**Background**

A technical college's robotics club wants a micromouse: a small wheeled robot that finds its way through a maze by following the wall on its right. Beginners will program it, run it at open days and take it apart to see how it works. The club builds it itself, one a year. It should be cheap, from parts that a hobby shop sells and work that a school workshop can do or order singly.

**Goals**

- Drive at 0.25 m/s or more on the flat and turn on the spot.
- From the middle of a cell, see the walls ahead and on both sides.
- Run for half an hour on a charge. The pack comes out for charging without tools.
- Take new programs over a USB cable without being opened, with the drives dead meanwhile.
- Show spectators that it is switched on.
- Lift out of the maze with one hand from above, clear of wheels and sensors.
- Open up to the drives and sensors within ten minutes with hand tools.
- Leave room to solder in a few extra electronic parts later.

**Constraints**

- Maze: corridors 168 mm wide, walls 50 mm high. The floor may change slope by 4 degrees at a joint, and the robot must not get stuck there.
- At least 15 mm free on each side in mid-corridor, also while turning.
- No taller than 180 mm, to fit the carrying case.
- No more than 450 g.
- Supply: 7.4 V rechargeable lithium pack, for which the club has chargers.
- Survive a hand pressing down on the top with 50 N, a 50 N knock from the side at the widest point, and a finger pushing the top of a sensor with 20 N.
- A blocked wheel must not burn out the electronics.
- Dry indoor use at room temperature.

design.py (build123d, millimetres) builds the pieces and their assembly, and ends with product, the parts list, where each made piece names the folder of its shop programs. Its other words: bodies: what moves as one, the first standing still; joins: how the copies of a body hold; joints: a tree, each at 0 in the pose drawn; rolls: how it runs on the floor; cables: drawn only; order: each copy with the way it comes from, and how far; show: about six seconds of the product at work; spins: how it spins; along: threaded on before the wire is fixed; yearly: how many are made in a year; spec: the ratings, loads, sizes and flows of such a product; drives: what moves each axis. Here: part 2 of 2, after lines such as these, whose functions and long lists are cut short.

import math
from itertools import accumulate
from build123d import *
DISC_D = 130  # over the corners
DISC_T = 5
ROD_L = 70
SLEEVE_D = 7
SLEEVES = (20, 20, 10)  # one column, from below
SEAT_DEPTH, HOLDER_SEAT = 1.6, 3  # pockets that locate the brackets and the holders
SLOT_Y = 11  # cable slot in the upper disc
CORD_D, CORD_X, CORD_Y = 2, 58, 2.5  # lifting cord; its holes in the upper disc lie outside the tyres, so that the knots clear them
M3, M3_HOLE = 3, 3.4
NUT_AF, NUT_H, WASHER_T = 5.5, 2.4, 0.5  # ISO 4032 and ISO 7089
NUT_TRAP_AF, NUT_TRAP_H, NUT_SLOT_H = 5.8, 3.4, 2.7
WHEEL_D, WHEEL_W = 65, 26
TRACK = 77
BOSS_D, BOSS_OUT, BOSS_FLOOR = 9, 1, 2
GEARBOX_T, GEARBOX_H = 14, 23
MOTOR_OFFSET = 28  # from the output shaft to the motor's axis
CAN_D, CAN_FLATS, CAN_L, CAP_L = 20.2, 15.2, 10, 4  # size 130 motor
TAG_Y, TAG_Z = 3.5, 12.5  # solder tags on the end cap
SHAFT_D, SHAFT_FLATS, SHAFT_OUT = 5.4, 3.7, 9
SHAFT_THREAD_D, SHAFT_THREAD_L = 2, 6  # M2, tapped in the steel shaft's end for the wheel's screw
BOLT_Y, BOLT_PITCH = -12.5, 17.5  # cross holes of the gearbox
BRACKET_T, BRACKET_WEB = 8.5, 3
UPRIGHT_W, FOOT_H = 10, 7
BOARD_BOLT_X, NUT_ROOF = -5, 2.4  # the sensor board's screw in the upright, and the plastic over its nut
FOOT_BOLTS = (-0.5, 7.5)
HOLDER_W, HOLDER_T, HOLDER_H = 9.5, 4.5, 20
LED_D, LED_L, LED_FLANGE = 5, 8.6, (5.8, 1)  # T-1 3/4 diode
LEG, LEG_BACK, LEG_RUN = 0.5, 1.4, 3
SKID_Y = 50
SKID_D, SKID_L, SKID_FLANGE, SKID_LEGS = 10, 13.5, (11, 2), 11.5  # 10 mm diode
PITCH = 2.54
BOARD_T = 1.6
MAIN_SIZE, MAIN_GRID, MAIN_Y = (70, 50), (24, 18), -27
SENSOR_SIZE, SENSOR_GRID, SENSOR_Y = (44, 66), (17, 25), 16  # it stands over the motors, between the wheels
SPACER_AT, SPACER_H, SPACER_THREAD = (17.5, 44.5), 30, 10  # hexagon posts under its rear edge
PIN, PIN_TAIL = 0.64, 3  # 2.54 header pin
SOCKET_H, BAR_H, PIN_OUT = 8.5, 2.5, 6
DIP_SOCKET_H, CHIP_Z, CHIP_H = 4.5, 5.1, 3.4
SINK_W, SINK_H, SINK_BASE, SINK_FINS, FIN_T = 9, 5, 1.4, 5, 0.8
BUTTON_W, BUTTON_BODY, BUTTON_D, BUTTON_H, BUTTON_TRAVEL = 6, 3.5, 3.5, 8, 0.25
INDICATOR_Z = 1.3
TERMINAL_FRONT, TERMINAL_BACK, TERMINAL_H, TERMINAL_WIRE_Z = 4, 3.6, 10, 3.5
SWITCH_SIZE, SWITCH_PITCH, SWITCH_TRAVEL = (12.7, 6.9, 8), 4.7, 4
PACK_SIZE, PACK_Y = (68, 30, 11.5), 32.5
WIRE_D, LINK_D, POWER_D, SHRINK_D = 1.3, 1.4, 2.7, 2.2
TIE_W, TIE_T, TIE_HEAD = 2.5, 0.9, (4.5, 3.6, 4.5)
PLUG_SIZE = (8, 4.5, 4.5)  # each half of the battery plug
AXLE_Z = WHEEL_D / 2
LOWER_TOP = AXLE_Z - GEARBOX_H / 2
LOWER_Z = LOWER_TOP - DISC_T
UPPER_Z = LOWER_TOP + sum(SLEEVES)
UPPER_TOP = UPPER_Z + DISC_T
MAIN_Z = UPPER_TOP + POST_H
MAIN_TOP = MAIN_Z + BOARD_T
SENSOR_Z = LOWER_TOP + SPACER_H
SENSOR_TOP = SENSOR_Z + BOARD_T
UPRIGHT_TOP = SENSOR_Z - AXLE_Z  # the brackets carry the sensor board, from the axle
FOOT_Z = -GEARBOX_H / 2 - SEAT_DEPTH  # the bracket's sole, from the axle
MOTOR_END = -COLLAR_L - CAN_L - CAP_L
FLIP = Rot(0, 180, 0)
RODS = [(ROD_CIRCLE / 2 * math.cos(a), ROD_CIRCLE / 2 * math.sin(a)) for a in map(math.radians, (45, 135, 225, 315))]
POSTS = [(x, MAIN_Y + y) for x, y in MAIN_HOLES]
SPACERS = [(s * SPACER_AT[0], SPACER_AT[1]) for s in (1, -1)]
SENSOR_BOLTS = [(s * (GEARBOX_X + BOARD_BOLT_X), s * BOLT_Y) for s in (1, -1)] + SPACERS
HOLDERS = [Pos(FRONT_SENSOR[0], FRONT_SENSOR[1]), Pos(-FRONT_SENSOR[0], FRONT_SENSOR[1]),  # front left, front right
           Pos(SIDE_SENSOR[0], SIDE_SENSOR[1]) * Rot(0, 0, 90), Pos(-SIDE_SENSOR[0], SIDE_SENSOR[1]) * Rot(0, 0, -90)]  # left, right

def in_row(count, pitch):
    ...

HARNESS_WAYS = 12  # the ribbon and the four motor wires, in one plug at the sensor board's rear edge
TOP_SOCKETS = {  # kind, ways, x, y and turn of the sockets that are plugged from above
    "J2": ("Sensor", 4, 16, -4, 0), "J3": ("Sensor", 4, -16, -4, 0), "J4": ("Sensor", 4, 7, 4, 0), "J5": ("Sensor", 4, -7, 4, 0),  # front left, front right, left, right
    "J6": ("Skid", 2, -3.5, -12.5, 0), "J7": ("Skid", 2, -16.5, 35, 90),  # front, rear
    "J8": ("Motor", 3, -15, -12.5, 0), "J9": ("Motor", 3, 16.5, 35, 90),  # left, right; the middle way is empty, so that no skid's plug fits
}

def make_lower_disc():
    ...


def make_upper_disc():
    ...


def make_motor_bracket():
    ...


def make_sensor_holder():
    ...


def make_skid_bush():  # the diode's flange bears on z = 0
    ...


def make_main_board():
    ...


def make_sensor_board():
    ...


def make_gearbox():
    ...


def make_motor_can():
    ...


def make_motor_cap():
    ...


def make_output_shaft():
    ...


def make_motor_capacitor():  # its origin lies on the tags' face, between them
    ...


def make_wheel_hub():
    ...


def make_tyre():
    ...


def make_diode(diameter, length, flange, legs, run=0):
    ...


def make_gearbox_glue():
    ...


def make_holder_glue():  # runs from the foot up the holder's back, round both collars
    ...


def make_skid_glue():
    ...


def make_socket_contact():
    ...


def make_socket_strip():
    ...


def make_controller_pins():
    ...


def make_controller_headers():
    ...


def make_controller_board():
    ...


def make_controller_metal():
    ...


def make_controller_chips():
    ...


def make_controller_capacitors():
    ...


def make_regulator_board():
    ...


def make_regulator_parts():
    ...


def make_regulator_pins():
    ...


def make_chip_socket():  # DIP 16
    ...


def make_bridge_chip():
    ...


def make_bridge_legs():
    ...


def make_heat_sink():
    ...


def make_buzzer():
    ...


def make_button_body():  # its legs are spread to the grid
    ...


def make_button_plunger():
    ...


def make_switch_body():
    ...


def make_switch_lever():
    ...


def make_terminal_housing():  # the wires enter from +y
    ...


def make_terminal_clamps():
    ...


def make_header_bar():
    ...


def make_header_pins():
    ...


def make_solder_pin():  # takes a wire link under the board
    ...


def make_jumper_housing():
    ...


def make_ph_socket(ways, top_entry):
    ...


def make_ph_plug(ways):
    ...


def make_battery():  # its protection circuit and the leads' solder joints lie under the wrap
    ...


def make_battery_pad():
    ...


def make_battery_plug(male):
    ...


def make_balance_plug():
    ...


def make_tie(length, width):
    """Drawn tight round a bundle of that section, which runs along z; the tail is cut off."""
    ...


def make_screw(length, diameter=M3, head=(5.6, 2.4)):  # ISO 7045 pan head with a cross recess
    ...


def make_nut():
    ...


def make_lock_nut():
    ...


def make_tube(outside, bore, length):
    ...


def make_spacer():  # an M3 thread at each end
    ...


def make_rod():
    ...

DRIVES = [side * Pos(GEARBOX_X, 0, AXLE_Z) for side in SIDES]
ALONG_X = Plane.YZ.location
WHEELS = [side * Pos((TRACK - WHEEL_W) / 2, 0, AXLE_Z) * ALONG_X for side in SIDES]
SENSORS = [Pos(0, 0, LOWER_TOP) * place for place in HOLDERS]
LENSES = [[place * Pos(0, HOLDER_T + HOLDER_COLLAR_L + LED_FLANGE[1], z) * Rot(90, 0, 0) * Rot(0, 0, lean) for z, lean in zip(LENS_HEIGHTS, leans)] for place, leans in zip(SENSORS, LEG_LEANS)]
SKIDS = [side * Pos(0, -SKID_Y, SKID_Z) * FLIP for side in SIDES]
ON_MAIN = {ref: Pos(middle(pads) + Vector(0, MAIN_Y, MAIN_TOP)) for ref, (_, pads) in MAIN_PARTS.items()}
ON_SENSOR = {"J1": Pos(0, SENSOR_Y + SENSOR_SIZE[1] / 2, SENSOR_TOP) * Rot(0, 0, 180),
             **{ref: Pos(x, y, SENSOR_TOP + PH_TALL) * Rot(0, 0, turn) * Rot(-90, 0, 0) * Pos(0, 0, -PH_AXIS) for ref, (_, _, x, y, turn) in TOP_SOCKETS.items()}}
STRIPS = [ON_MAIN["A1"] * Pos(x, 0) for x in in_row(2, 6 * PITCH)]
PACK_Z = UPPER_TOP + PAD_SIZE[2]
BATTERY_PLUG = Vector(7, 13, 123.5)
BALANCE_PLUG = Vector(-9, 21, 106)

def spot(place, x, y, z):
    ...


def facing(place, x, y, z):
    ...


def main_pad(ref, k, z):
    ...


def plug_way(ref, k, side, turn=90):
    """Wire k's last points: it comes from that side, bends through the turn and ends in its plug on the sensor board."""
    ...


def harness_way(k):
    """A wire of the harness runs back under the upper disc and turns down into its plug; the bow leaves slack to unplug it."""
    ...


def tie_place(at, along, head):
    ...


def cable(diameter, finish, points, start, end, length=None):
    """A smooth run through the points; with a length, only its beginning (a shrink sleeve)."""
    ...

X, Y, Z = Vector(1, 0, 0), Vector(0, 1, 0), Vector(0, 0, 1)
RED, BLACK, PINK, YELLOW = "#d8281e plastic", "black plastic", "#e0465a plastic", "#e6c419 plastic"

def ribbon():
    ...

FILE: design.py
# Sensor leads, lower diode then upper: each pair's middle, and the step from its first wire to its second.
# All four plugs are wired alike, collector, emitter, anode, cathode, so that any holder fits any socket.
SENSOR_WAYS = {
    "J2": [[((26.3, -35.4, 35.5), (1.8, 0, 0.6)), ((25.3, -38.5, 46), (1.5, 0, 0.5)), ((22, -45, 53.5), (1, -0.3, 0.9)), ((17, -48.5, 55.5), (-0.3, 0, 1.3)), ((9, -49, 50.5), (0, 0, 1.3)),
            ((2.5, -47.5, 55), (1.3, 0, 0.3)), ((3.5, -42.5, 60.5), (1.5, 0, 0)), ((9, -32, 62), (1.5, 0, 0)), ((14, -19, 65.5), (1.6, 0, 0))],
           [((29.5, -36.5, 44), (2.3, 0, 0.5)), ((26, -42.5, 53), (1.5, 0, 0.5)), ((22.5, -46.5, 57), (0.8, -0.3, 1)), ((17, -48.5, 58), (-0.3, 0, 1.3)), ((10, -50, 53.5), (0, 0, 1.3)),
            ((4.7, -47.5, 56), (1.3, 0, 0.3)), ((6.5, -42.5, 60.5), (1.5, 0, 0)), ((12, -32.5, 62), (1.5, 0, 0)), ((17.2, -19, 65.5), (1.6, 0, 0))]],
    "J3": [[((-22, -37, 33), (1.3, 0, -2)), ((-14, -42.5, 37), (1.3, 0, -1.8)), ((-9, -45, 45), (1.4, 0, 0)), ((-12, -45, 55), (1.4, 0, 0.5)), ((-15, -36, 63), (1.4, 0, 0)), ((-18, -20, 68), (1.6, 0, 0))],
           [((-21, -37.5, 39), (0.5, 0, -2.3)), ((-14.5, -41, 42.5), (1.5, 0, -1.7)), ((-12.5, -44, 48), (1.4, 0, 0)), ((-16, -45.5, 57), (1.4, 0, 0.5)), ((-15.5, -36.5, 65), (1.4, 0, 0)),
            ((-14.4, -20, 68), (1.6, 0, 0))]],
    "J4": [[((6.5, -47.5, 33.5), (0, 1.3, -2)), ((11.5, -43, 41), (1.5, 0.5, -1)), ((17.5, -42, 49), (1.4, 0, 0)), ((19.5, -42, 58), (1.5, 0, 0)), ((13.5, -33, 66.5), (1.5, 0, 0)), ((5.5, -17, 68), (1.6, 0, 0))],
           [((7.8, -49.5, 40), (0, 1, -2)), ((11.5, -44.5, 47), (1.7, 0.5, -1)), ((15, -43, 56), (1.5, 0, 0)), ((13.5, -33, 64.5), (1.5, 0, 0)), ((9, -17, 67), (1.6, 0, 0))]],
    "J5": [[((-4, -51.5, 35), (0, -2.3, 1)), ((-3.7, -50, 42), (0, -2.2, 0)), ((-3.8, -47.5, 53), (0, -1.4, 0)), ((-6.5, -38, 63), (1.4, 0, 0)), ((-9.3, -19, 67), (1.6, 0, 0))],
           [((-6.8, -53, 43), (0, -2.3, 0.8)), ((-5.5, -48, 53), (0, -1.4, 0)), ((-6, -39, 65), (1.4, 0, 0)), ((-6, -19, 68), (1.6, 0, 0))]],
}
SLEEVE_L = 14


def sensor_leads():
    for (ref, ways), lenses in zip(SENSOR_WAYS.items(), LENSES):
        for n, (way, lens) in enumerate(zip(ways, lenses)):
            for k, colour in enumerate((PINK, BLACK)):
                points = [spot(lens, (k - 0.5) * PITCH, LEG_RUN, -LEG_BACK), *(Vector(at) + Vector(step) * (k - 0.5) for at, step in way), *plug_way(ref, 2 * n + k, -Y)]
                yield cable(WIRE_D, colour, points, facing(lens, 0, 1, 0), -Z)
                yield cable(SHRINK_D, YELLOW if n or ref in ("J3", "J5") else BLACK, points, facing(lens, 0, 1, 0), -Z, SLEEVE_L)


def side_lead(ref, ways, starts, out, way, side):
    """The two wires of a skid or a motor, from their solder joints to their plug."""
    for k, (colour, start) in enumerate(zip((PINK, BLACK), starts)):
        yield WIRE_D, colour, [start, *(Vector(at) + Vector(step) * (k - 0.5) for at, step in way), *plug_way(ref, ways[k], side)], out, -Z


SKID_WAYS = {"J6": (-Y, [((0, -50, 35), (2.3, 0, 0)), ((-0.4, -50, 42), (2.2, 0, 0)), ((-1.7, -48, 53), (1.4, 0, 0)), ((-2.3, -38.5, 62), (1.5, 0, 0)), ((-2.8, -26, 64.5), (1.8, 0, 0))]),
             "J7": (-X, [((-1, 49, 35), (2.3, 0, 0)), ((-7, 42.5, 44), (1.5, 1.5, 0)), ((-17, 37, 46.5), (0, 1.8, 0)), ((-25, 35.5, 50.5), (0, 2, 0)), ((-27.5, 35, 60), (0, 2, 0))])}


def skid_leads():
    for (ref, (side, way)), skid in zip(SKID_WAYS.items(), SKIDS):
        legs = sorted((spot(skid, x, 0, -SKID_LEGS) for x in in_row(2, PITCH)), key=lambda leg: leg.X)
        for lead in side_lead(ref, (0, 1), legs, Z, way, side):
            yield cable(*lead)
            yield cable(SHRINK_D, BLACK, *lead[2:], SLEEVE_L + 3)


# Each motor's own leads stay on the lower deck: the way they leave the tags, the side from which they reach the plug, and their run
TAG_WAYS = {"J8": (Z, -Y, [((-14, -27, 54), (2.5, 5, 0)), ((-15, -24, 61.5), (4, 1, 0))]),
            "J9": (X, X, [((19, 30.5, 45.5), (0, 5, 0)), ((25, 34.5, 50.5), (0, 3, 0)), ((27.5, 35, 60), (0, 4, 0))])}


def tag_leads():
    for (ref, (out, side, way)), drive in zip(TAG_WAYS.items(), DRIVES):
        tags = sorted((spot(drive, MOTOR_END + CAP_L / 2, y - MOTOR_OFFSET, TAG_Z) for y in (-TAG_Y, TAG_Y)), key=lambda tag: tag.Y)
        for lead in side_lead(ref, (0, 2), tags, out, way, side):
            yield cable(*lead)


# The bridge's four wires arch behind the terminals and go down through the slot, beside the ribbon and into the same plug
MOTOR_WAYS = {
    "J2": [((-14, 6.5, 92), (-1.4, -0.5, 0)), ((-20.5, 11.5, 96), (-0.5, -1.4, 0)), ((-19, 11, 105.5), (0, -1.4, 0)), ((-9, 8, 110.2), (0, -1.4, 0)), ((-3.5, 11, 105), (0, -1.4, 0)),
           ((-5, 12, 92), (0, -1.4, 0)), ((-6.7, 11, 76), (0, -1.4, 0)), ((-6.7, 11, 68), (0, -1.4, 0)), ((-7.3, 12.6, 63.6), (-0.4, -1, -1)), ((-8.5, 17.5, 61.8), (-1.3, 0, -0.7))],
    "J3": [((-3, 2.5, 92), (-2.5, -0.5, 0)), ((-10, 6, 97), (0, -1.4, 0)), ((-12.5, 6.5, 103.5), (0, -1.4, 0)), ((-8, 7, 107), (0, -1.4, 0)), ((-3, 7.5, 104), (0, -1.4, 0)),
           ((-3.5, 9, 92), (0, -1.4, 0)), ((-5.2, 11, 76), (0, -1.4, 0)), ((-5.2, 11, 68), (0, -1.4, 0)), ((-5.2, 12.6, 63.6), (-0.4, -1, -1)), ((-5.4, 17.5, 61.8), (-1.3, 0, -0.7))],
}


def motor_leads():
    for (ref, way), first in zip(MOTOR_WAYS.items(), (HARNESS_WAYS - 2, HARNESS_WAYS - 4)):
        for k, colour in enumerate((PINK, BLACK)):
            start = main_pad(ref, k, TERMINAL_WIRE_Z)
            yield cable(WIRE_D, colour, [start, start + Y * TERMINAL_FRONT, *(Vector(at) + Vector(step) * (k - 0.5) for at, step in way), *harness_way(first + k)], Y, -Y)


# Four wire links carry the bridge's outputs to the terminals, in slack loops under the main board
LINK_WAYS = [[(24, -32.5, 79), (22, -39, 77.3), (11, -43.5, 77), (-3, -40, 77), (-14, -31, 77.3), (-15, -17, 78.5)],
             [(20, -38, 80), (14, -40.5, 78.7), (2, -39, 78.5), (-9, -30, 78), (-9.5, -17, 78.5)],
             [(11.5, -31, 80), (8.5, -40, 80.5), (-2.5, -41.5, 79.5), (-13, -42, 77.5), (-21, -37, 79), (-15, -26, 80), (-6.5, -17, 79.5)],
             [(6, -36.5, 79.5), (-1, -34, 77.5), (-2, -26, 77.5), (0.5, -16, 78.5)]]


def links():
    for k, (way, colour) in enumerate(zip(LINK_WAYS, (PINK, BLACK, RED, BLACK))):
        yield cable(LINK_D, colour, [main_pad("J5", k, -BOARD_T - 1), *way, main_pad("J6", k, -BOARD_T - 1)], -Z, Z)


# The battery's leads come out from under its end cap, which grips them, and arch behind the ribbon to the plug; the robot's leads go on over the top of the handle
PACK_WAYS = [[(-31, 19.3, 95), (-25.5, 17.7, 100), (-16, 16.3, 102.5), (-4, 15.5, 104), (5.5, 14.5, 108)],
             [(-30.5, 22.6, 94.5), (-25, 20, 101.7), (-16, 16.7, 105.5), (-5, 15.5, 107), (2.5, 14.5, 110.5)]]
POWER_WAYS = [[(-18, 5, 95.5), (-14, 6, 106.5), (-5.5, 4, 122), (0.5, 2, 136), (3.5, 0.5, 145), (2, 2, 154), (-0.5, 9.5, 157.5), (0, 16.5, 154), (3, 18, 145), (6.5, 15, 140), (9, 13, 133)],
              [(-22.5, 5, 95.5), (-17, 5.5, 106), (-8.5, 4.5, 124), (-2.5, 2, 137), (0, -0.5, 145.5), (-1, 2, 153), (-3.5, 9, 156), (-3.5, 15.5, 153), (-1, 18, 146.5), (3.5, 15, 140), (6, 13, 133)]]


def battery_leads():
    for k, (way, colour) in enumerate(zip(POWER_WAYS, (RED, BLACK))):
        start, pole = main_pad("J1", k, TERMINAL_WIRE_Z), BATTERY_PLUG + X * (1.5 - 3 * k)
        yield cable(POWER_D, colour, [start, start + Y * 3, *way, pole + Z * PLUG_SIZE[2]], Y, -Z)
        root = Vector(2.5 + k - PACK_SIZE[0] / 2, PACK_Y - PACK_SIZE[1] / 2 + 3 + 3.5 * k, PACK_Z + PACK_SIZE[2])
        yield cable(POWER_D, colour, [root, *PACK_WAYS[k], pole - Z * PLUG_SIZE[2]], (-0.2, -0.2, 1), Z)
    for x, colour in zip(in_row(3, 2.5), (RED, "white plastic", BLACK)):
        tab = Vector(4 - PACK_SIZE[0] / 2, PACK_Y + 5 + 0.6 * x, PACK_Z + PACK_SIZE[2])
        yield cable(WIRE_D, colour, [tab, (-16 + 0.6 * x, 31 + 0.4 * x, 97), BALANCE_PLUG + X * x], (0.8, 0, 0.6), Z)


# The lifting cord runs over the top of the handle, where a drop of hot glue keeps it, and ends in a knot under each side of the upper disc
KNOT_D, KNOT_L = 5, 6
KNOT_Z = UPPER_Z - KNOT_L - 0.3
CORD_WAY = [(x, CORD_Y, z) for x, z in [(-CORD_X, KNOT_Z), (-CORD_X, UPPER_Z), (-CORD_X, UPPER_TOP + 1), (-55, 82), (-31, 117), (-4, 156.5), (1, 162), (8.5, 163.8),
                                        (15.5, 162), (19.5, 156), (39, 117), (55.5, 82), (CORD_X, UPPER_TOP + 1), (CORD_X, UPPER_Z), (CORD_X, KNOT_Z)]]


def lifting_cord():
    yield cable(CORD_D, "white plastic", CORD_WAY, Z, -Z)
    for way in (CORD_WAY, CORD_WAY[::-1]):
        yield cable(KNOT_D, "white plastic", way, Z, -Z, KNOT_L)


RIBBON_TIES = [tie_place((16, -13, 118), (-0.55, 0.25, 0.8), (0, -1, 0)), tie_place((5.4, -5.8, 145), (0.15, 0.3, 1), (0, 1, 0)), tie_place((6.2, -4.8, 150), (0.25, 0.25, 1), (0, 1, 0))]
HANDLE_TIES = [tie_place((4.3, 11.2, 131.5), Z, Y), tie_place((3.7, 11.9, 138.5), Z, Y)]
LOW_TIE = tie_place((4.5, 9.5, 117), Z, -Y)  # round the ribbon alone, so that the battery unplugs
TOP_TIE = tie_place((2.4, 13.1, 151.5), Z, (0.6, 0.8, 0))
ANCHOR_TIE = tie_place((0, SLOT_Y, UPPER_Z - TIE_HEAD[2] / 2), Z, Y)
LEAD_TIES = [tie_place((-1.6, -50, 42), Z, X), tie_place((-3.6, -47.8, 53), (-0.15, 0.3, 1), (0.3, 1, 0)),
             tie_place((18.5, -48, 57), (-1, -0.4, 0), Z), tie_place((-8.3, 7.2, 109), X, -Z)]

if __name__ == "__main__":
    nut, lock_nut, washer = make_nut(), make_lock_nut(), make_tube(7, 3.2, WASHER_T)
    screws = {length: make_screw(length) for length in (8, 12, 20, 22)}
    sleeves = {length: make_tube(SLEEVE_D, 3.2, length) for length in set(SLEEVES)}
    sensor_diode = make_diode(LED_D, LED_L, LED_FLANGE, LEG_BACK, LEG_RUN)
    sockets, plugs = {n: make_ph_socket(n, n < HARNESS_WAYS) for n in (2, 3, 4, HARNESS_WAYS)}, {n: make_ph_plug(n) for n in (2, 3, 4, HARNESS_WAYS)}
    cross_bolts = [drive * Pos(0, BOLT_Y, z) for drive in DRIVES for z in in_row(2, BOLT_PITCH)]
    foot_bolts = [drive * Pos(-BRACKET_T / 2, y, FOOT_Z) for drive in DRIVES for y in FOOT_BOLTS]

    def at(places, piece):
        return [place * piece for place in places]

    def level(points, z, turn=Rot(0, 0, 0)):
        return [Pos(x, y, z) * turn for x, y in points]

    assembly = Compound(children=[
        Pos(0, 0, LOWER_Z) * make_lower_disc(),  # Lower disc-1
        Pos(0, 0, UPPER_Z) * make_upper_disc(),  # Upper disc-1
        *at(level(RODS, (LOWER_Z + UPPER_TOP + ROD_L) / 2), make_rod()),  # Rod
        *at(level(RODS, LOWER_TOP) + level(RODS, LOWER_TOP + SLEEVES[0]), sleeves[20]),  # Long sleeve
        *at(level(RODS, UPPER_Z - SLEEVES[2]) + level(POSTS, UPPER_TOP), sleeves[10]),  # Short sleeve
        *at(level(RODS, LOWER_Z - WASHER_T) + level(RODS, UPPER_TOP), washer),  # Washer
        *at(level(RODS, LOWER_Z - WASHER_T - NUT_H) + level(RODS, UPPER_TOP + WASHER_T), nut),  # Rod nut
        *at(DRIVES, make_gearbox()),  # Gearbox
        *at(DRIVES, make_motor_can()),  # Motor can
        *at(DRIVES, make_motor_cap()),  # Motor cap
        *at(DRIVES, make_output_shaft()),  # Output shaft
        *at([d * Pos(MOTOR_END + CAP_L / 2 - 0.2, -MOTOR_OFFSET, TAG_Z - 2) for d in DRIVES], make_motor_capacitor()),  # Motor capacitor
        *at(DRIVES, make_motor_bracket()),  # Motor bracket
        *at([b * Pos(GEARBOX_T, 0, 0) * ALONG_X for b in cross_bolts], screws[22]),  # Gearbox screw
        *at([b * Pos(-BRACKET_WEB, 0, 0) * ALONG_X * FLIP for b in cross_bolts], lock_nut),  # Gearbox nut
        *at([b * Pos(0, 0, SEAT_DEPTH - DISC_T) * FLIP for b in foot_bolts], screws[12]),  # Bracket screw
        *at([b * Pos(0, 0, FOOT_H - NUT_TRAP_H) * Rot(0, 0, 30) for b in foot_bolts], lock_nut),  # Bracket nut
        *at(DRIVES, make_gearbox_glue()),  # Gearbox glue
        *at(WHEELS, make_wheel_hub()),  # Wheel hub
        *at(WHEELS, make_tyre()),  # Tyre
        *at([w * Pos(0, 0, SHAFT_OUT - 2 * BOSS_OUT + BOSS_FLOOR) for w in WHEELS], make_screw(6, SHAFT_THREAD_D, (4, 1.6))),  # Wheel screw
        *at(SKIDS, make_skid_bush()),  # Skid bush
        *at(SKIDS, make_diode(SKID_D, SKID_L, SKID_FLANGE, SKID_LEGS)),  # Skid diode
        *at(level([(0, -SKID_Y), (0, SKID_Y)], LOWER_TOP), make_skid_glue()),  # Skid glue
        *at(SENSORS, make_sensor_holder()),  # Sensor holder
        *at(SENSORS, make_holder_glue()),  # Holder glue
        *at([pair[0] for pair in LENSES], sensor_diode),  # Phototransistor
        *at([pair[1] for pair in LENSES], sensor_diode),  # Emitter
        Pos(0, SENSOR_Y, SENSOR_Z) * make_sensor_board(),  # Sensor board-1
        *at(level(SPACERS, LOWER_TOP), make_spacer()),  # Spacer
        *at(level(SPACERS, LOWER_Z, FLIP), screws[12]),  # Spacer screw
        *at(level(SENSOR_BOLTS, SENSOR_TOP), screws[8]),  # Sensor board screw
        *at([d * Pos(BOARD_BOLT_X, BOLT_Y, UPRIGHT_TOP - NUT_ROOF - NUT_H) for d in DRIVES], nut),  # Sensor board nut
        ON_SENSOR["J1"] * sockets[HARNESS_WAYS],  # Ribbon socket-1
        ON_SENSOR["J1"] * plugs[HARNESS_WAYS],  # Ribbon plug-1
        *at([ON_SENSOR[ref] for ref in SENSOR_WAYS], sockets[4]),  # Sensor socket
        *at([ON_SENSOR[ref] for ref in SENSOR_WAYS], plugs[4]),  # Sensor plug
        *at([ON_SENSOR[ref] for ref in SKID_WAYS], sockets[2]),  # Skid socket
        *at([ON_SENSOR[ref] for ref in SKID_WAYS], plugs[2]),  # Skid plug
        *at([ON_SENSOR[ref] for ref in TAG_WAYS], sockets[3]),  # Motor socket
        *at([ON_SENSOR[ref] for ref in TAG_WAYS], plugs[3]),  # Motor plug
        Pos(0, MAIN_Y, MAIN_Z) * make_main_board(),  # Main board-1
        *at(level(POSTS, MAIN_TOP), screws[20]),  # Main board screw
        *at(level(POSTS, UPPER_Z - NUT_H), nut),  # Main board nut
        *at(STRIPS, make_socket_strip()),  # Socket strip
        *at([strip * Pos(0, y) for strip in STRIPS for y in in_row(12, PITCH)], make_socket_contact()),  # Socket contact
        ON_MAIN["A1"] * make_controller_board(),  # Controller board-1
        ON_MAIN["A1"] * make_controller_headers(),  # Controller headers-1
        ON_MAIN["A1"] * make_controller_pins(),  # Controller pins-1
        ON_MAIN["A1"] * make_controller_metal(),  # Controller socket-1
        ON_MAIN["A1"] * make_controller_chips(),  # Controller chips-1
        ON_MAIN["A1"] * make_controller_capacitors(),  # Controller capacitors-1
        ON_MAIN["U2"] * make_regulator_board(),  # Regulator board-1
        ON_MAIN["U2"] * make_regulator_parts(),  # Regulator parts-1
        ON_MAIN["U2"] * make_regulator_pins(),  # Regulator pins-1
        ON_MAIN["U1"] * make_chip_socket(),  # Chip socket-1
        ON_MAIN["U1"] * make_bridge_chip(),  # Bridge chip-1
        ON_MAIN["U1"] * make_bridge_legs(),  # Bridge legs-1
        *at([ON_MAIN["U1"] * Pos(0, y, CHIP_Z + CHIP_H) for y in in_row(2, SINK_W + 0.2)], make_heat_sink()),  # Heat sink
        ON_MAIN["BZ1"] * make_buzzer(),  # Buzzer-1
        ON_MAIN["SW1"] * make_button_body(),  # Button body-1
        ON_MAIN["SW1"] * make_button_plunger(),  # Button plunger-1
        ON_MAIN["SW2"] * make_switch_body(),  # Switch body-1
        ON_MAIN["SW2"] * make_switch_lever(),  # Switch lever-1
        ON_MAIN["D1"] * Pos(0, 0, INDICATOR_Z) * Rot(0, 0, 90) * make_diode(LED_D, LED_L, LED_FLANGE, INDICATOR_Z + PIN_TAIL),  # Indicator-1
        *at([ON_MAIN[ref] for ref in ("J1", "J2", "J3")], make_terminal_housing()),  # Terminal housing
        *at([ON_MAIN[ref] for ref in ("J1", "J2", "J3")], make_terminal_clamps()),  # Terminal clamps
        ON_MAIN["J4"] * make_header_bar(),  # Header bar-1
        ON_MAIN["J4"] * make_header_pins(),  # Header pins-1
        *at([Pos(main_pad(ref, k, 0)) for ref in ("J5", "J6") for k in range(4)], make_solder_pin()),  # Solder pin
        *at([Pos(main_pad("J4", k, BAR_H)) for k in range(8)], make_jumper_housing()),  # Jumper plug
        Pos(0, PACK_Y, UPPER_TOP) * make_battery_pad(),  # Battery pad-1
        Pos(0, PACK_Y, PACK_Z) * make_battery(),  # Battery-1
        Pos(BATTERY_PLUG) * make_battery_plug(False),  # Battery socket-1
        Pos(BATTERY_PLUG) * make_battery_plug(True),  # Battery plug-1
        Pos(BALANCE_PLUG) * make_balance_plug(),  # Balance plug-1
        *at(RIBBON_TIES, make_tie(8, 2.8)),  # Ribbon tie
        *at(HANDLE_TIES, make_tie(13, 7)),  # Handle tie
        LOW_TIE * make_tie(11, 1.6),  # Low tie-1
        TOP_TIE * make_tie(15.5, 8),  # Top tie-1
        ANCHOR_TIE * make_tie(15.5, 3.2),  # Anchor tie-1
        *at(LEAD_TIES, make_tie(6.4, 6.4)),  # Lead tie
    ])


def copies(name, *numbers):
    return [f"{name}-{n}" for n in numbers]


def made(folder, material, finish):
    return {"folder": folder, "material": material, "finish": finish}


def bought(name, material, finish, grams, **more):
    return {"bought": name, "material": material, "finish": finish, "grams": grams, **more}


def put(names, way, travel):
    return {"put": names, "from": way, "travel": travel}


def formed(names, how):
    return {"put": names, "in_place": how}


ABOVE, BELOW, FOUR, TWO = [0, 0, 1], [0, 0, -1], (1, 2, 3, 4), (1, 2)
CELL, QUARTER_TURN = 180, round(90 * TRACK / WHEEL_D)  # pitch of a standard maze; each wheel's angle in a turn of 90 degrees
GEARMOTOR = "right-angle gear motor 1:48, 3 V, 90 rpm, 0.08 N m, 55 x 48 x 23, with steel output shaft"
WHEEL = "robot wheel 65 x 26 with rubber tyre, for a 5.4 shaft with two flats"
CONTROLLER = "controller module Pro Micro, ATmega32U4, 5 V, 16 MHz"
REGULATOR = "linear regulator module AMS1117, 5 V, 0.8 A"
BRIDGE = "dual H-bridge SN754410NE, DIP 16, 1 A a channel, with thermal shutdown"
BUTTON = "tactile push button 6 x 6, 8 high, legs on the 2.54 grid, 1.6 N"
SWITCH = "slide switch SPDT, 12.7 x 6.9, 4 mm travel, lever 4, 3 A"
TERMINAL = "screw terminal block KF301, 2 poles, 5.08 mm, 10 A"
HEADER = "breakaway pin header, blue, 8 pins, 2.54 mm, 3 A"
STRIP = "pin header, female 1x12, 2.54 mm pitch, 8.5 mm high"
TIE, GLUE = "cable tie 2.5 x 100, nylon, 80 N", "hot-melt glue, EVA resin"
BLUE, NYLON, BROWN, MILKY = "#12389c plastic", "#d9dcdc plastic", "#9a4a1c plastic", "#aab8bc plastic"
CONTROLLER_PARTS = [f"Controller {part}-1" for part in ("board", "headers", "pins", "socket", "chips", "capacitors")]
CONTACTS = copies("Socket contact", *range(1, 25))
SOLDERED = [*CONTACTS, "Regulator pins-1", "Chip socket-1", "Buzzer-1", "Button body-1", "Switch body-1", "Indicator-1", "Header pins-1", *copies("Terminal clamps", 1, 2, 3),
            *copies("Solder pin", *range(1, 9))]
PLUGGED = [("Ribbon", 1), *[("Sensor", n) for n in FOUR], *[(name, n) for name in ("Skid", "Motor") for n in TWO]]
PH_WAYS = {"Ribbon": HARNESS_WAYS, **{name: ways for name, ways, *_ in TOP_SOCKETS.values()}}


def drive_steps(n):
    out, pair = [3 - 2 * n, 0, 0], (2 * n - 1, 2 * n)
    back = [-out[0], 0, 0]
    return [{"group": f"drive {n}", "steps": [
                {"put": [f"Gearbox-{n}", f"Motor can-{n}", f"Motor cap-{n}", f"Output shaft-{n}"]}, put([f"Motor capacitor-{n}"], back, 10),
                put([f"Motor bracket-{n}"], back, 30), put(copies("Gearbox nut", *pair), back, 10), put(copies("Gearbox screw", *pair), out, 25), put([f"Sensor board nut-{n}"], back, 10),
                put([f"Wheel hub-{n}", f"Tyre-{n}"], out, 15), put([f"Wheel screw-{n}"], out, 30)]},
            put([f"@drive {n}"], ABOVE, 50), put(copies("Bracket nut", *pair), ABOVE, 25), put(copies("Bracket screw", *pair), BELOW, 15), formed([f"Gearbox glue-{n}"], "poured")]


def skid_steps(n):
    return [{"group": f"skid {n}", "steps": [{"put": [f"Skid bush-{n}"]}, put([f"Skid diode-{n}"], BELOW, 18)]}, put([f"@skid {n}"], BELOW, 15), formed([f"Skid glue-{n}"], "poured")]


def sensor_steps(n):
    back = [round(v) for v in facing(HOLDERS[n - 1], 0, 1, 0)]
    return [{"group": f"sensor {n}", "steps": [{"put": [f"Sensor holder-{n}"]}, put([f"Phototransistor-{n}"], back, 12), put([f"Emitter-{n}"], back, 12)]},
            put([f"@sensor {n}"], ABOVE, 30), formed([f"Holder glue-{n}"], "poured")]


product = {
    "name": "Two-deck wall-following micromouse",
    "yearly": 1,
    "pieces": {
        "Lower disc": made("lower_disc", "PLA", BLUE),
        "Upper disc": made("upper_disc", "PLA", BLUE),
        "Motor bracket": made("motor_bracket", "PLA", BLUE),
        "Sensor holder": made("sensor_holder", "PLA", BLACK),
        "Skid bush": made("skid_bush", "PLA", BLUE),
        "Main board": made("main_board", "FR4", BROWN),
        "Sensor board": made("sensor_board", "FR4", BROWN),
        "Rod": {"bought": f"ROD M3x{ROD_L}"},
        "Washer": {"bought": "ISO7089 M3"},
        **{name: {"bought": "ISO4032 M3"} for name in ("Rod nut", "Main board nut", "Sensor board nut")},  # each set with a drop of thread locker
        **{name: {"bought": "ISO10511 M3"} for name in ("Gearbox nut", "Bracket nut")},
        **{name: {"bought": f"ISO7045 M3x{length}"} for name, length in (("Gearbox screw", 22), ("Bracket screw", 12), ("Spacer screw", 12), ("Sensor board screw", 8), ("Main board screw", 20))},
        "Wheel screw": {"bought": "ISO7045 M2x6"},  # with a drop of thread locker
        "Long sleeve": bought("round spacer M3 x 20, bore 3.2, outside 7, nylon", "pa6", NYLON, 0.7),
        "Short sleeve": bought("round spacer M3 x 10, bore 3.2, outside 7, nylon", "pa6", NYLON, 0.35),
        "Spacer": bought(f"hexagon standoff M3 x {SPACER_H}, female at both ends, 5.5 across flats, nylon", "pa6", NYLON, 0.7,
                         threads=[{"male": False, "d": M3, "pitch": 0.5, "from": [0, 0, a], "to": [0, 0, b]} for a, b in ((0, SPACER_THREAD), (SPACER_H, SPACER_H - SPACER_THREAD))]),
        "Gearbox": bought(GEARMOTOR, "abs", "#d6cc55 plastic", 12),
        "Motor can": bought(GEARMOTOR, "zinc steel", "zinc steel", 16),
        "Motor cap": bought(GEARMOTOR, "pa6", BLACK, 1.5),
        "Output shaft": bought(GEARMOTOR, "zinc steel", "zinc steel", 3.5,
                               threads=[{"male": False, "d": SHAFT_THREAD_D, "pitch": 0.4, "from": [GEARBOX_T + SHAFT_OUT, 0, 0], "to": [GEARBOX_T + SHAFT_OUT - SHAFT_THREAD_L, 0, 0]}]),
        "Motor capacitor": bought("ceramic capacitor 100 nF 50 V", "ceramic", "#c8823c plastic", 0.1),
        "Wheel hub": bought(WHEEL, "abs", "#ecc800 plastic", 13),
        "Tyre": bought(WHEEL, "rubber", "black rubber", 18),
        "Skid diode": bought("LED 10 mm, red, 2 V 10 mA", "epoxy", "#b4141e plastic", 1.2),
        "Emitter": bought("infrared LED 5 mm, 940 nm, 1.3 V 100 mA", "epoxy", "#14141e plastic", 0.3),
        "Phototransistor": bought("phototransistor 5 mm, 940 nm, daylight filter", "epoxy", "#14141e plastic", 0.3),
        **{name: bought(GLUE, "resin", MILKY, grams) for name, grams in (("Gearbox glue", 0.3), ("Holder glue", 0.25), ("Skid glue", 0.45))},
        **{f"{name} socket": bought(f"JST PH socket, {ways} ways, {'side' if name == 'Ribbon' else 'top'} entry, 2 A", "pa66", "white plastic", 0.08 * ways) for name, ways in PH_WAYS.items()},
        **{f"{name} plug": bought(f"JST PH plug, {ways} ways, 2 A", "pa66", "white plastic", 0.06 * ways) for name, ways in PH_WAYS.items()},
        "Socket strip": bought(STRIP, "pbt", BLACK, 0.5),
        "Socket contact": bought(STRIP, "brass", "tin", 0.03),
        "Controller board": bought(CONTROLLER, "FR4", "#27486e plastic", 1.8),
        "Controller headers": bought(CONTROLLER, "pbt", BLACK, 0.5),
        "Controller pins": bought(CONTROLLER, "brass", "tin", 1.1),
        "Controller socket": bought(CONTROLLER, "stainless steel", "stainless steel", 0.4),
        "Controller chips": bought(CONTROLLER, "epoxy", "#3c403e plastic", 0.2),
        "Controller capacitors": bought(CONTROLLER, "epoxy", "#d9a05a plastic", 0.1),
        "Regulator board": bought(REGULATOR, "FR4", "#163c82 plastic", 0.6),
        "Regulator parts": bought(REGULATOR, "epoxy", BLACK, 0.3),
        "Regulator pins": bought(REGULATOR, "brass", "tin", 0.1),
        "Chip socket": bought("IC socket DIP 16, 7.62 mm rows", "pbt", "#2c2c30 plastic", 0.9),
        "Bridge chip": bought(BRIDGE, "epoxy", BLACK, 0.8),
        "Bridge legs": bought(BRIDGE, "copper", "tin", 0.3),
        "Heat sink": bought("stick-on heat sink 9 x 9 x 5, aluminium", "aluminium", "aluminium", 0.65),
        "Buzzer": bought("buzzer 12 x 9.5, 5 V 25 mA", "pbt", BLACK, 1.6),
        "Button body": bought(BUTTON, "pa6", BLACK, 0.25),
        "Button plunger": bought(BUTTON, "pom", BLACK, 0.07),
        "Switch body": bought(SWITCH, "zinc steel", "zinc steel", 1.5),
        "Switch lever": bought(SWITCH, "pom", BLACK, 0.3),
        "Indicator": bought("LED 5 mm, blue, diffused, 3 V 10 mA", "epoxy", "#5a5ab9 plastic", 0.3),
        "Terminal housing": bought(TERMINAL, "pa66", "#1490dc plastic", 0.5),
        "Terminal clamps": bought(TERMINAL, "brass", "tin", 1.2),
        "Header bar": bought(HEADER, "pbt", "#1478d7 plastic", 0.16),
        "Header pins": bought(HEADER, "brass", "gold", 0.32),
        "Solder pin": bought("solder terminal pin 1 mm", "brass", "tin", 0.02),
        "Jumper plug": bought("jumper wire plug, 1 way, 2.54 mm, female", "pbt", BLACK, 0.15),
        "Battery pad": bought("self-adhesive hook-and-loop pad 50 x 20", "pa6", BLACK, 0.8),
        "Battery": bought("protected lithium polymer battery pack 2S, 7.4 V, 910 mAh, with its 4 A protection circuit inside the shrink wrap", "pouch cells", "#e6c85a plastic", 49),
        "Battery socket": bought("micro T connector, socket, 2 poles, 10 A", "pa66", RED, 0.6),
        "Battery plug": bought("micro T connector, plug, 2 poles, 10 A", "pa66", RED, 0.6),
        "Balance plug": bought("JST XH plug, 3 ways, balance lead", "pa66", "#d2cdb9 plastic", 0.3),
        **{f"{name} tie": bought(TIE, "pa66", "#cfcfcb plastic", 0.15, flexible=True) for name in ("Ribbon", "Handle", "Low", "Top", "Anchor", "Lead")},
    },
    "bodies": {
        "chassis": ["Lower disc-1"],
        "left wheel": ["Output shaft-1", "Wheel hub-1", "Tyre-1", "Wheel screw-1"],
        "right wheel": ["Output shaft-2", "Wheel hub-2", "Tyre-2", "Wheel screw-2"],
        "button": ["Button plunger-1"],
        "switch": ["Switch lever-1"],
    },
    "joins": [
        *[[f"{name}-{n}", "Lower disc-1", "glue"] for name in ("Sensor holder", "Holder glue") for n in FOUR],
        *[[f"{name}-{n}", f"Sensor holder-{n}", "glue"] for name in ("Emitter", "Phototransistor", "Holder glue") for n in FOUR],
        *[[f"{name}-{n}", "Lower disc-1", "glue"] for name in ("Skid bush", "Skid glue", "Gearbox glue") for n in TWO],
        *[[f"{name}-{n}", f"Skid bush-{n}", "glue"] for name in ("Skid diode", "Skid glue") for n in TWO],
        *[[f"Gearbox glue-{n}", f"Gearbox-{n}", "glue"] for n in TWO],
        *[[f"Motor capacitor-{n}", f"Motor cap-{n}", "solder"] for n in TWO],
        *[[name, "Main board-1", "solder"] for name in SOLDERED],
        *[[f"{name} socket-{n}", "Sensor board-1", "solder"] for name, n in PLUGGED],
        *[[f"{name} plug-{n}", f"{name} socket-{n}", "press"] for name, n in PLUGGED],
        *[["Controller pins-1", contact, "press"] for contact in CONTACTS],
        ["Bridge legs-1", "Chip socket-1", "press"],
        *[[f"Heat sink-{n}", "Bridge chip-1", "glue"] for n in TWO],  # by its own thermal tape
        *[[f"Jumper plug-{n}", "Header pins-1", "press"] for n in range(1, 9)],
        ["Battery pad-1", "Upper disc-1", "glue"], ["Battery-1", "Battery pad-1", "glue"],  # the pad is two halves that hook together, so the pack pulls off
        ["Battery plug-1", "Battery socket-1", "press"],
    ],
    "joints": [
        {"name": "left wheel", "type": "hinge", "on": "chassis", "moves": "left wheel", "at": [TRACK / 2, 0, AXLE_Z], "axis": [1, 0, 0]},
        {"name": "right wheel", "type": "hinge", "on": "chassis", "moves": "right wheel", "at": [-TRACK / 2, 0, AXLE_Z], "axis": [1, 0, 0]},
        {"name": "button", "type": "slide", "on": "chassis", "moves": "button", "at": list(spot(ON_MAIN["SW1"], 0, 0, BUTTON_H)), "axis": BELOW, "range": [0, BUTTON_TRAVEL]},
        {"name": "main switch", "type": "slide", "on": "chassis", "moves": "switch", "at": list(spot(ON_MAIN["SW2"], 0, 0, SWITCH_SIZE[2])), "axis": [1, 0, 0], "range": [0, SWITCH_TRAVEL]},
    ],
    # peak: what the motor gives at the 0.86 A or more that its series resistor and fuse let through; the tyres slip at 0.049 N m
    "drives": [{"joint": f"{side} wheel", "by": [f"Gearbox-{n}", f"Output shaft-{n}"], "rated": 0.02, "peak": 0.059, "speed": 540, "brake": False} for n, side in ((1, "left"), (2, "right"))],
    "rolls": {"along": [0, -1, 0], "wheels": [["left wheel", "Tyre-1"], ["right wheel", "Tyre-2"]]},
    "spins": {"axis": ABOVE, "at": [0, 0, 0]},
    # Supply rails
    #   7.4 V (8.4 full): the 910 mAh protected pack, T plug and 16 AWG leads to the first terminal block, a 3 A fuse against shorts, and the main switch, which cuts drives and logic; 2.1 A at most
    #   5 V: linear regulator module, 0.8 A, and a Schottky diode behind it (4.7 V), so that USB feeds neither the regulator nor the motors; 0.3 A at most drawn by controller,
    #     bridge logic, emitters (two at a time), skids and buzzer
    # Motors (2.6 ohm; no brakes, no encoders): each on one half of the SN754410 (1 A steady), by two wire links, a terminal block, two 24 AWG wires of the harness,
    #   a resettable fuse (0.55 to 0.86 ohm) and a 3.3 ohm 5 W resistor on the sensor board, and its own keyed plug and leads
    #   Start or stall on a full pack, at any duty: 0.86 to 0.90 A; a wheel is stopped before it is reversed
    #   The resettable fuse holds 0.4 A, above the chopped running current, and trips by 0.8 A: a blocked wheel is cut off at full duty on a full pack, but late or perhaps not at all at 7.4 V (0.74 A) or at the 60% running duty,
    #   with the bridge's thermal shutdown behind it; running, the bridge loses 1.2 W of its rated 2
    # Ribbon, orange to black: 5 V, front emitters, side emitters, readings front left, front right, left, right, ground; with the motor wires it ends in the one plug between the decks
    # Emitters: ULN2003A and 33 ohm each: 3.3 kilohm each, to the controller's A0 to A3; four wires and one keyed plug a holder
    # Skid diodes: 5 V through 330 ohm each, two wires and one keyed plug each
    "cables": [*ribbon(), *sensor_leads(), *skid_leads(), *tag_leads(), *motor_leads(), *links(), *battery_leads(), *lifting_cord()],

    "order": [
        {"put": ["Lower disc-1"]},
        *drive_steps(1), *drive_steps(2),
        *[step for n in TWO for step in skid_steps(n)],
        *[step for n in FOUR for step in sensor_steps(n)],
        put(copies("Spacer", *TWO), ABOVE, 35), put(copies("Spacer screw", *TWO), BELOW, 15),
        {"group": "sensor board", "steps": [{"put": ["Sensor board-1"]}, *[put([f"{name} socket-{n}"], ABOVE, 10) for name, n in PLUGGED]]},
        put(["@sensor board"], ABOVE, 20), put(copies("Sensor board screw", *FOUR), ABOVE, 15),
        *[put([f"{name} plug-{n}"], ABOVE, 10) for name, n in PLUGGED if name != "Ribbon"], formed(copies("Lead tie", 1, 2, 3), "tied"),  # the lower deck is wired while it lies open
        put(copies("Rod", *FOUR), ABOVE, 15), put(copies("Washer", *FOUR), BELOW, 10), put(copies("Rod nut", *FOUR), BELOW, 10),
        put(copies("Long sleeve", *FOUR), ABOVE, 65), put(copies("Long sleeve", 5, 6, 7, 8), ABOVE, 45), put(copies("Short sleeve", *FOUR), ABOVE, 25),
        {"group": "main board", "steps": [
            {"put": ["Main board-1"]}, put(copies("Solder pin", *range(1, 9)), ABOVE, 5), put(["Regulator board-1", "Regulator parts-1", "Regulator pins-1"], ABOVE, 15),
            *[put([f"Socket strip-{n}", *CONTACTS[12 * n - 12:12 * n]], ABOVE, 15) for n in TWO], put(["Chip socket-1", "Buzzer-1", "Indicator-1"], ABOVE, 15),
            put(["Button body-1", "Button plunger-1"], ABOVE, 15), put(["Switch body-1", "Switch lever-1"], ABOVE, 15), put(["Header bar-1", "Header pins-1"], ABOVE, 15),
            *[put([f"Terminal housing-{n}", f"Terminal clamps-{n}"], ABOVE, 15) for n in (1, 2, 3)]]},
        {"group": "upper deck", "steps": [
            {"put": ["Upper disc-1"]},
            put(copies("Short sleeve", 5, 6, 7, 8), ABOVE, 10), put(["@main board"], ABOVE, 20), put(copies("Main board screw", *FOUR), ABOVE, 25), put(copies("Main board nut", *FOUR), BELOW, 10),
            *[put([f"Jumper plug-{n}"], ABOVE, 20) for n in range(1, 9)], formed(["Lead tie-4", "Anchor tie-1"], "tied")]},  # they hold only this deck's own harness
        put(["@upper deck"], ABOVE, 30), put(copies("Washer", 5, 6, 7, 8), ABOVE, 10), put(copies("Rod nut", 5, 6, 7, 8), ABOVE, 10),
        put(["Ribbon plug-1"], [0, 1, 0], 8),  # from behind, 14 inside the rim; with it and four nuts off, the upper deck lifts away
        put(CONTROLLER_PARTS, ABOVE, 15), put(["Bridge chip-1", "Bridge legs-1"], ABOVE, 15), *[put([f"Heat sink-{n}"], ABOVE, 10) for n in TWO],
        put(["Battery pad-1"], ABOVE, 30), put(["Battery-1"], ABOVE, 30),
        put(["Balance plug-1"], ABOVE, 10), put(["Battery socket-1"], ABOVE, 10), put(["Battery plug-1"], ABOVE, 10),  # each comes on its leads
        formed([*copies("Ribbon tie", 1, 2, 3), *copies("Handle tie", *TWO), "Low tie-1", "Top tie-1"], "tied"),
    ],
    "show": [
        {"move": {"button": BUTTON_TRAVEL}, "seconds": 0.3}, {"move": {"button": 0}, "light": True, "seconds": 0.3},
        {"move": {"spin": -90, "left wheel": QUARTER_TURN, "right wheel": -QUARTER_TURN}, "seconds": 0.9},
        {"move": {"spin": 0, "left wheel": 0, "right wheel": 0}, "seconds": 0.9},
        {"move": {"roll": CELL}, "seconds": 1.5}, {"move": {"roll": 2 * CELL}, "seconds": 1.5},
        {"move": {"main switch": SWITCH_TRAVEL}, "light": False, "seconds": 0.3},
    ],
    "spec": {"size": [DISC_D, DISC_D, None], "grams": 385, "volts": 7.4,
             "loads": [{"on": "Upper disc-1", "newtons": 50, "way": BELOW},  # a hand on the deck
                       {"on": "Lower disc-1", "newtons": 50, "way": [-1, 0, 0], "at": [DISC_D / 2, 0, LOWER_Z + DISC_T / 2]},  # a knock on the strip round a wheel
                       {"on": "Sensor holder-1", "newtons": 20, "way": [0, 1, 0], "at": list(spot(SENSORS[0], 0, 0, HOLDER_H))}]},  # a finger on a holder
}
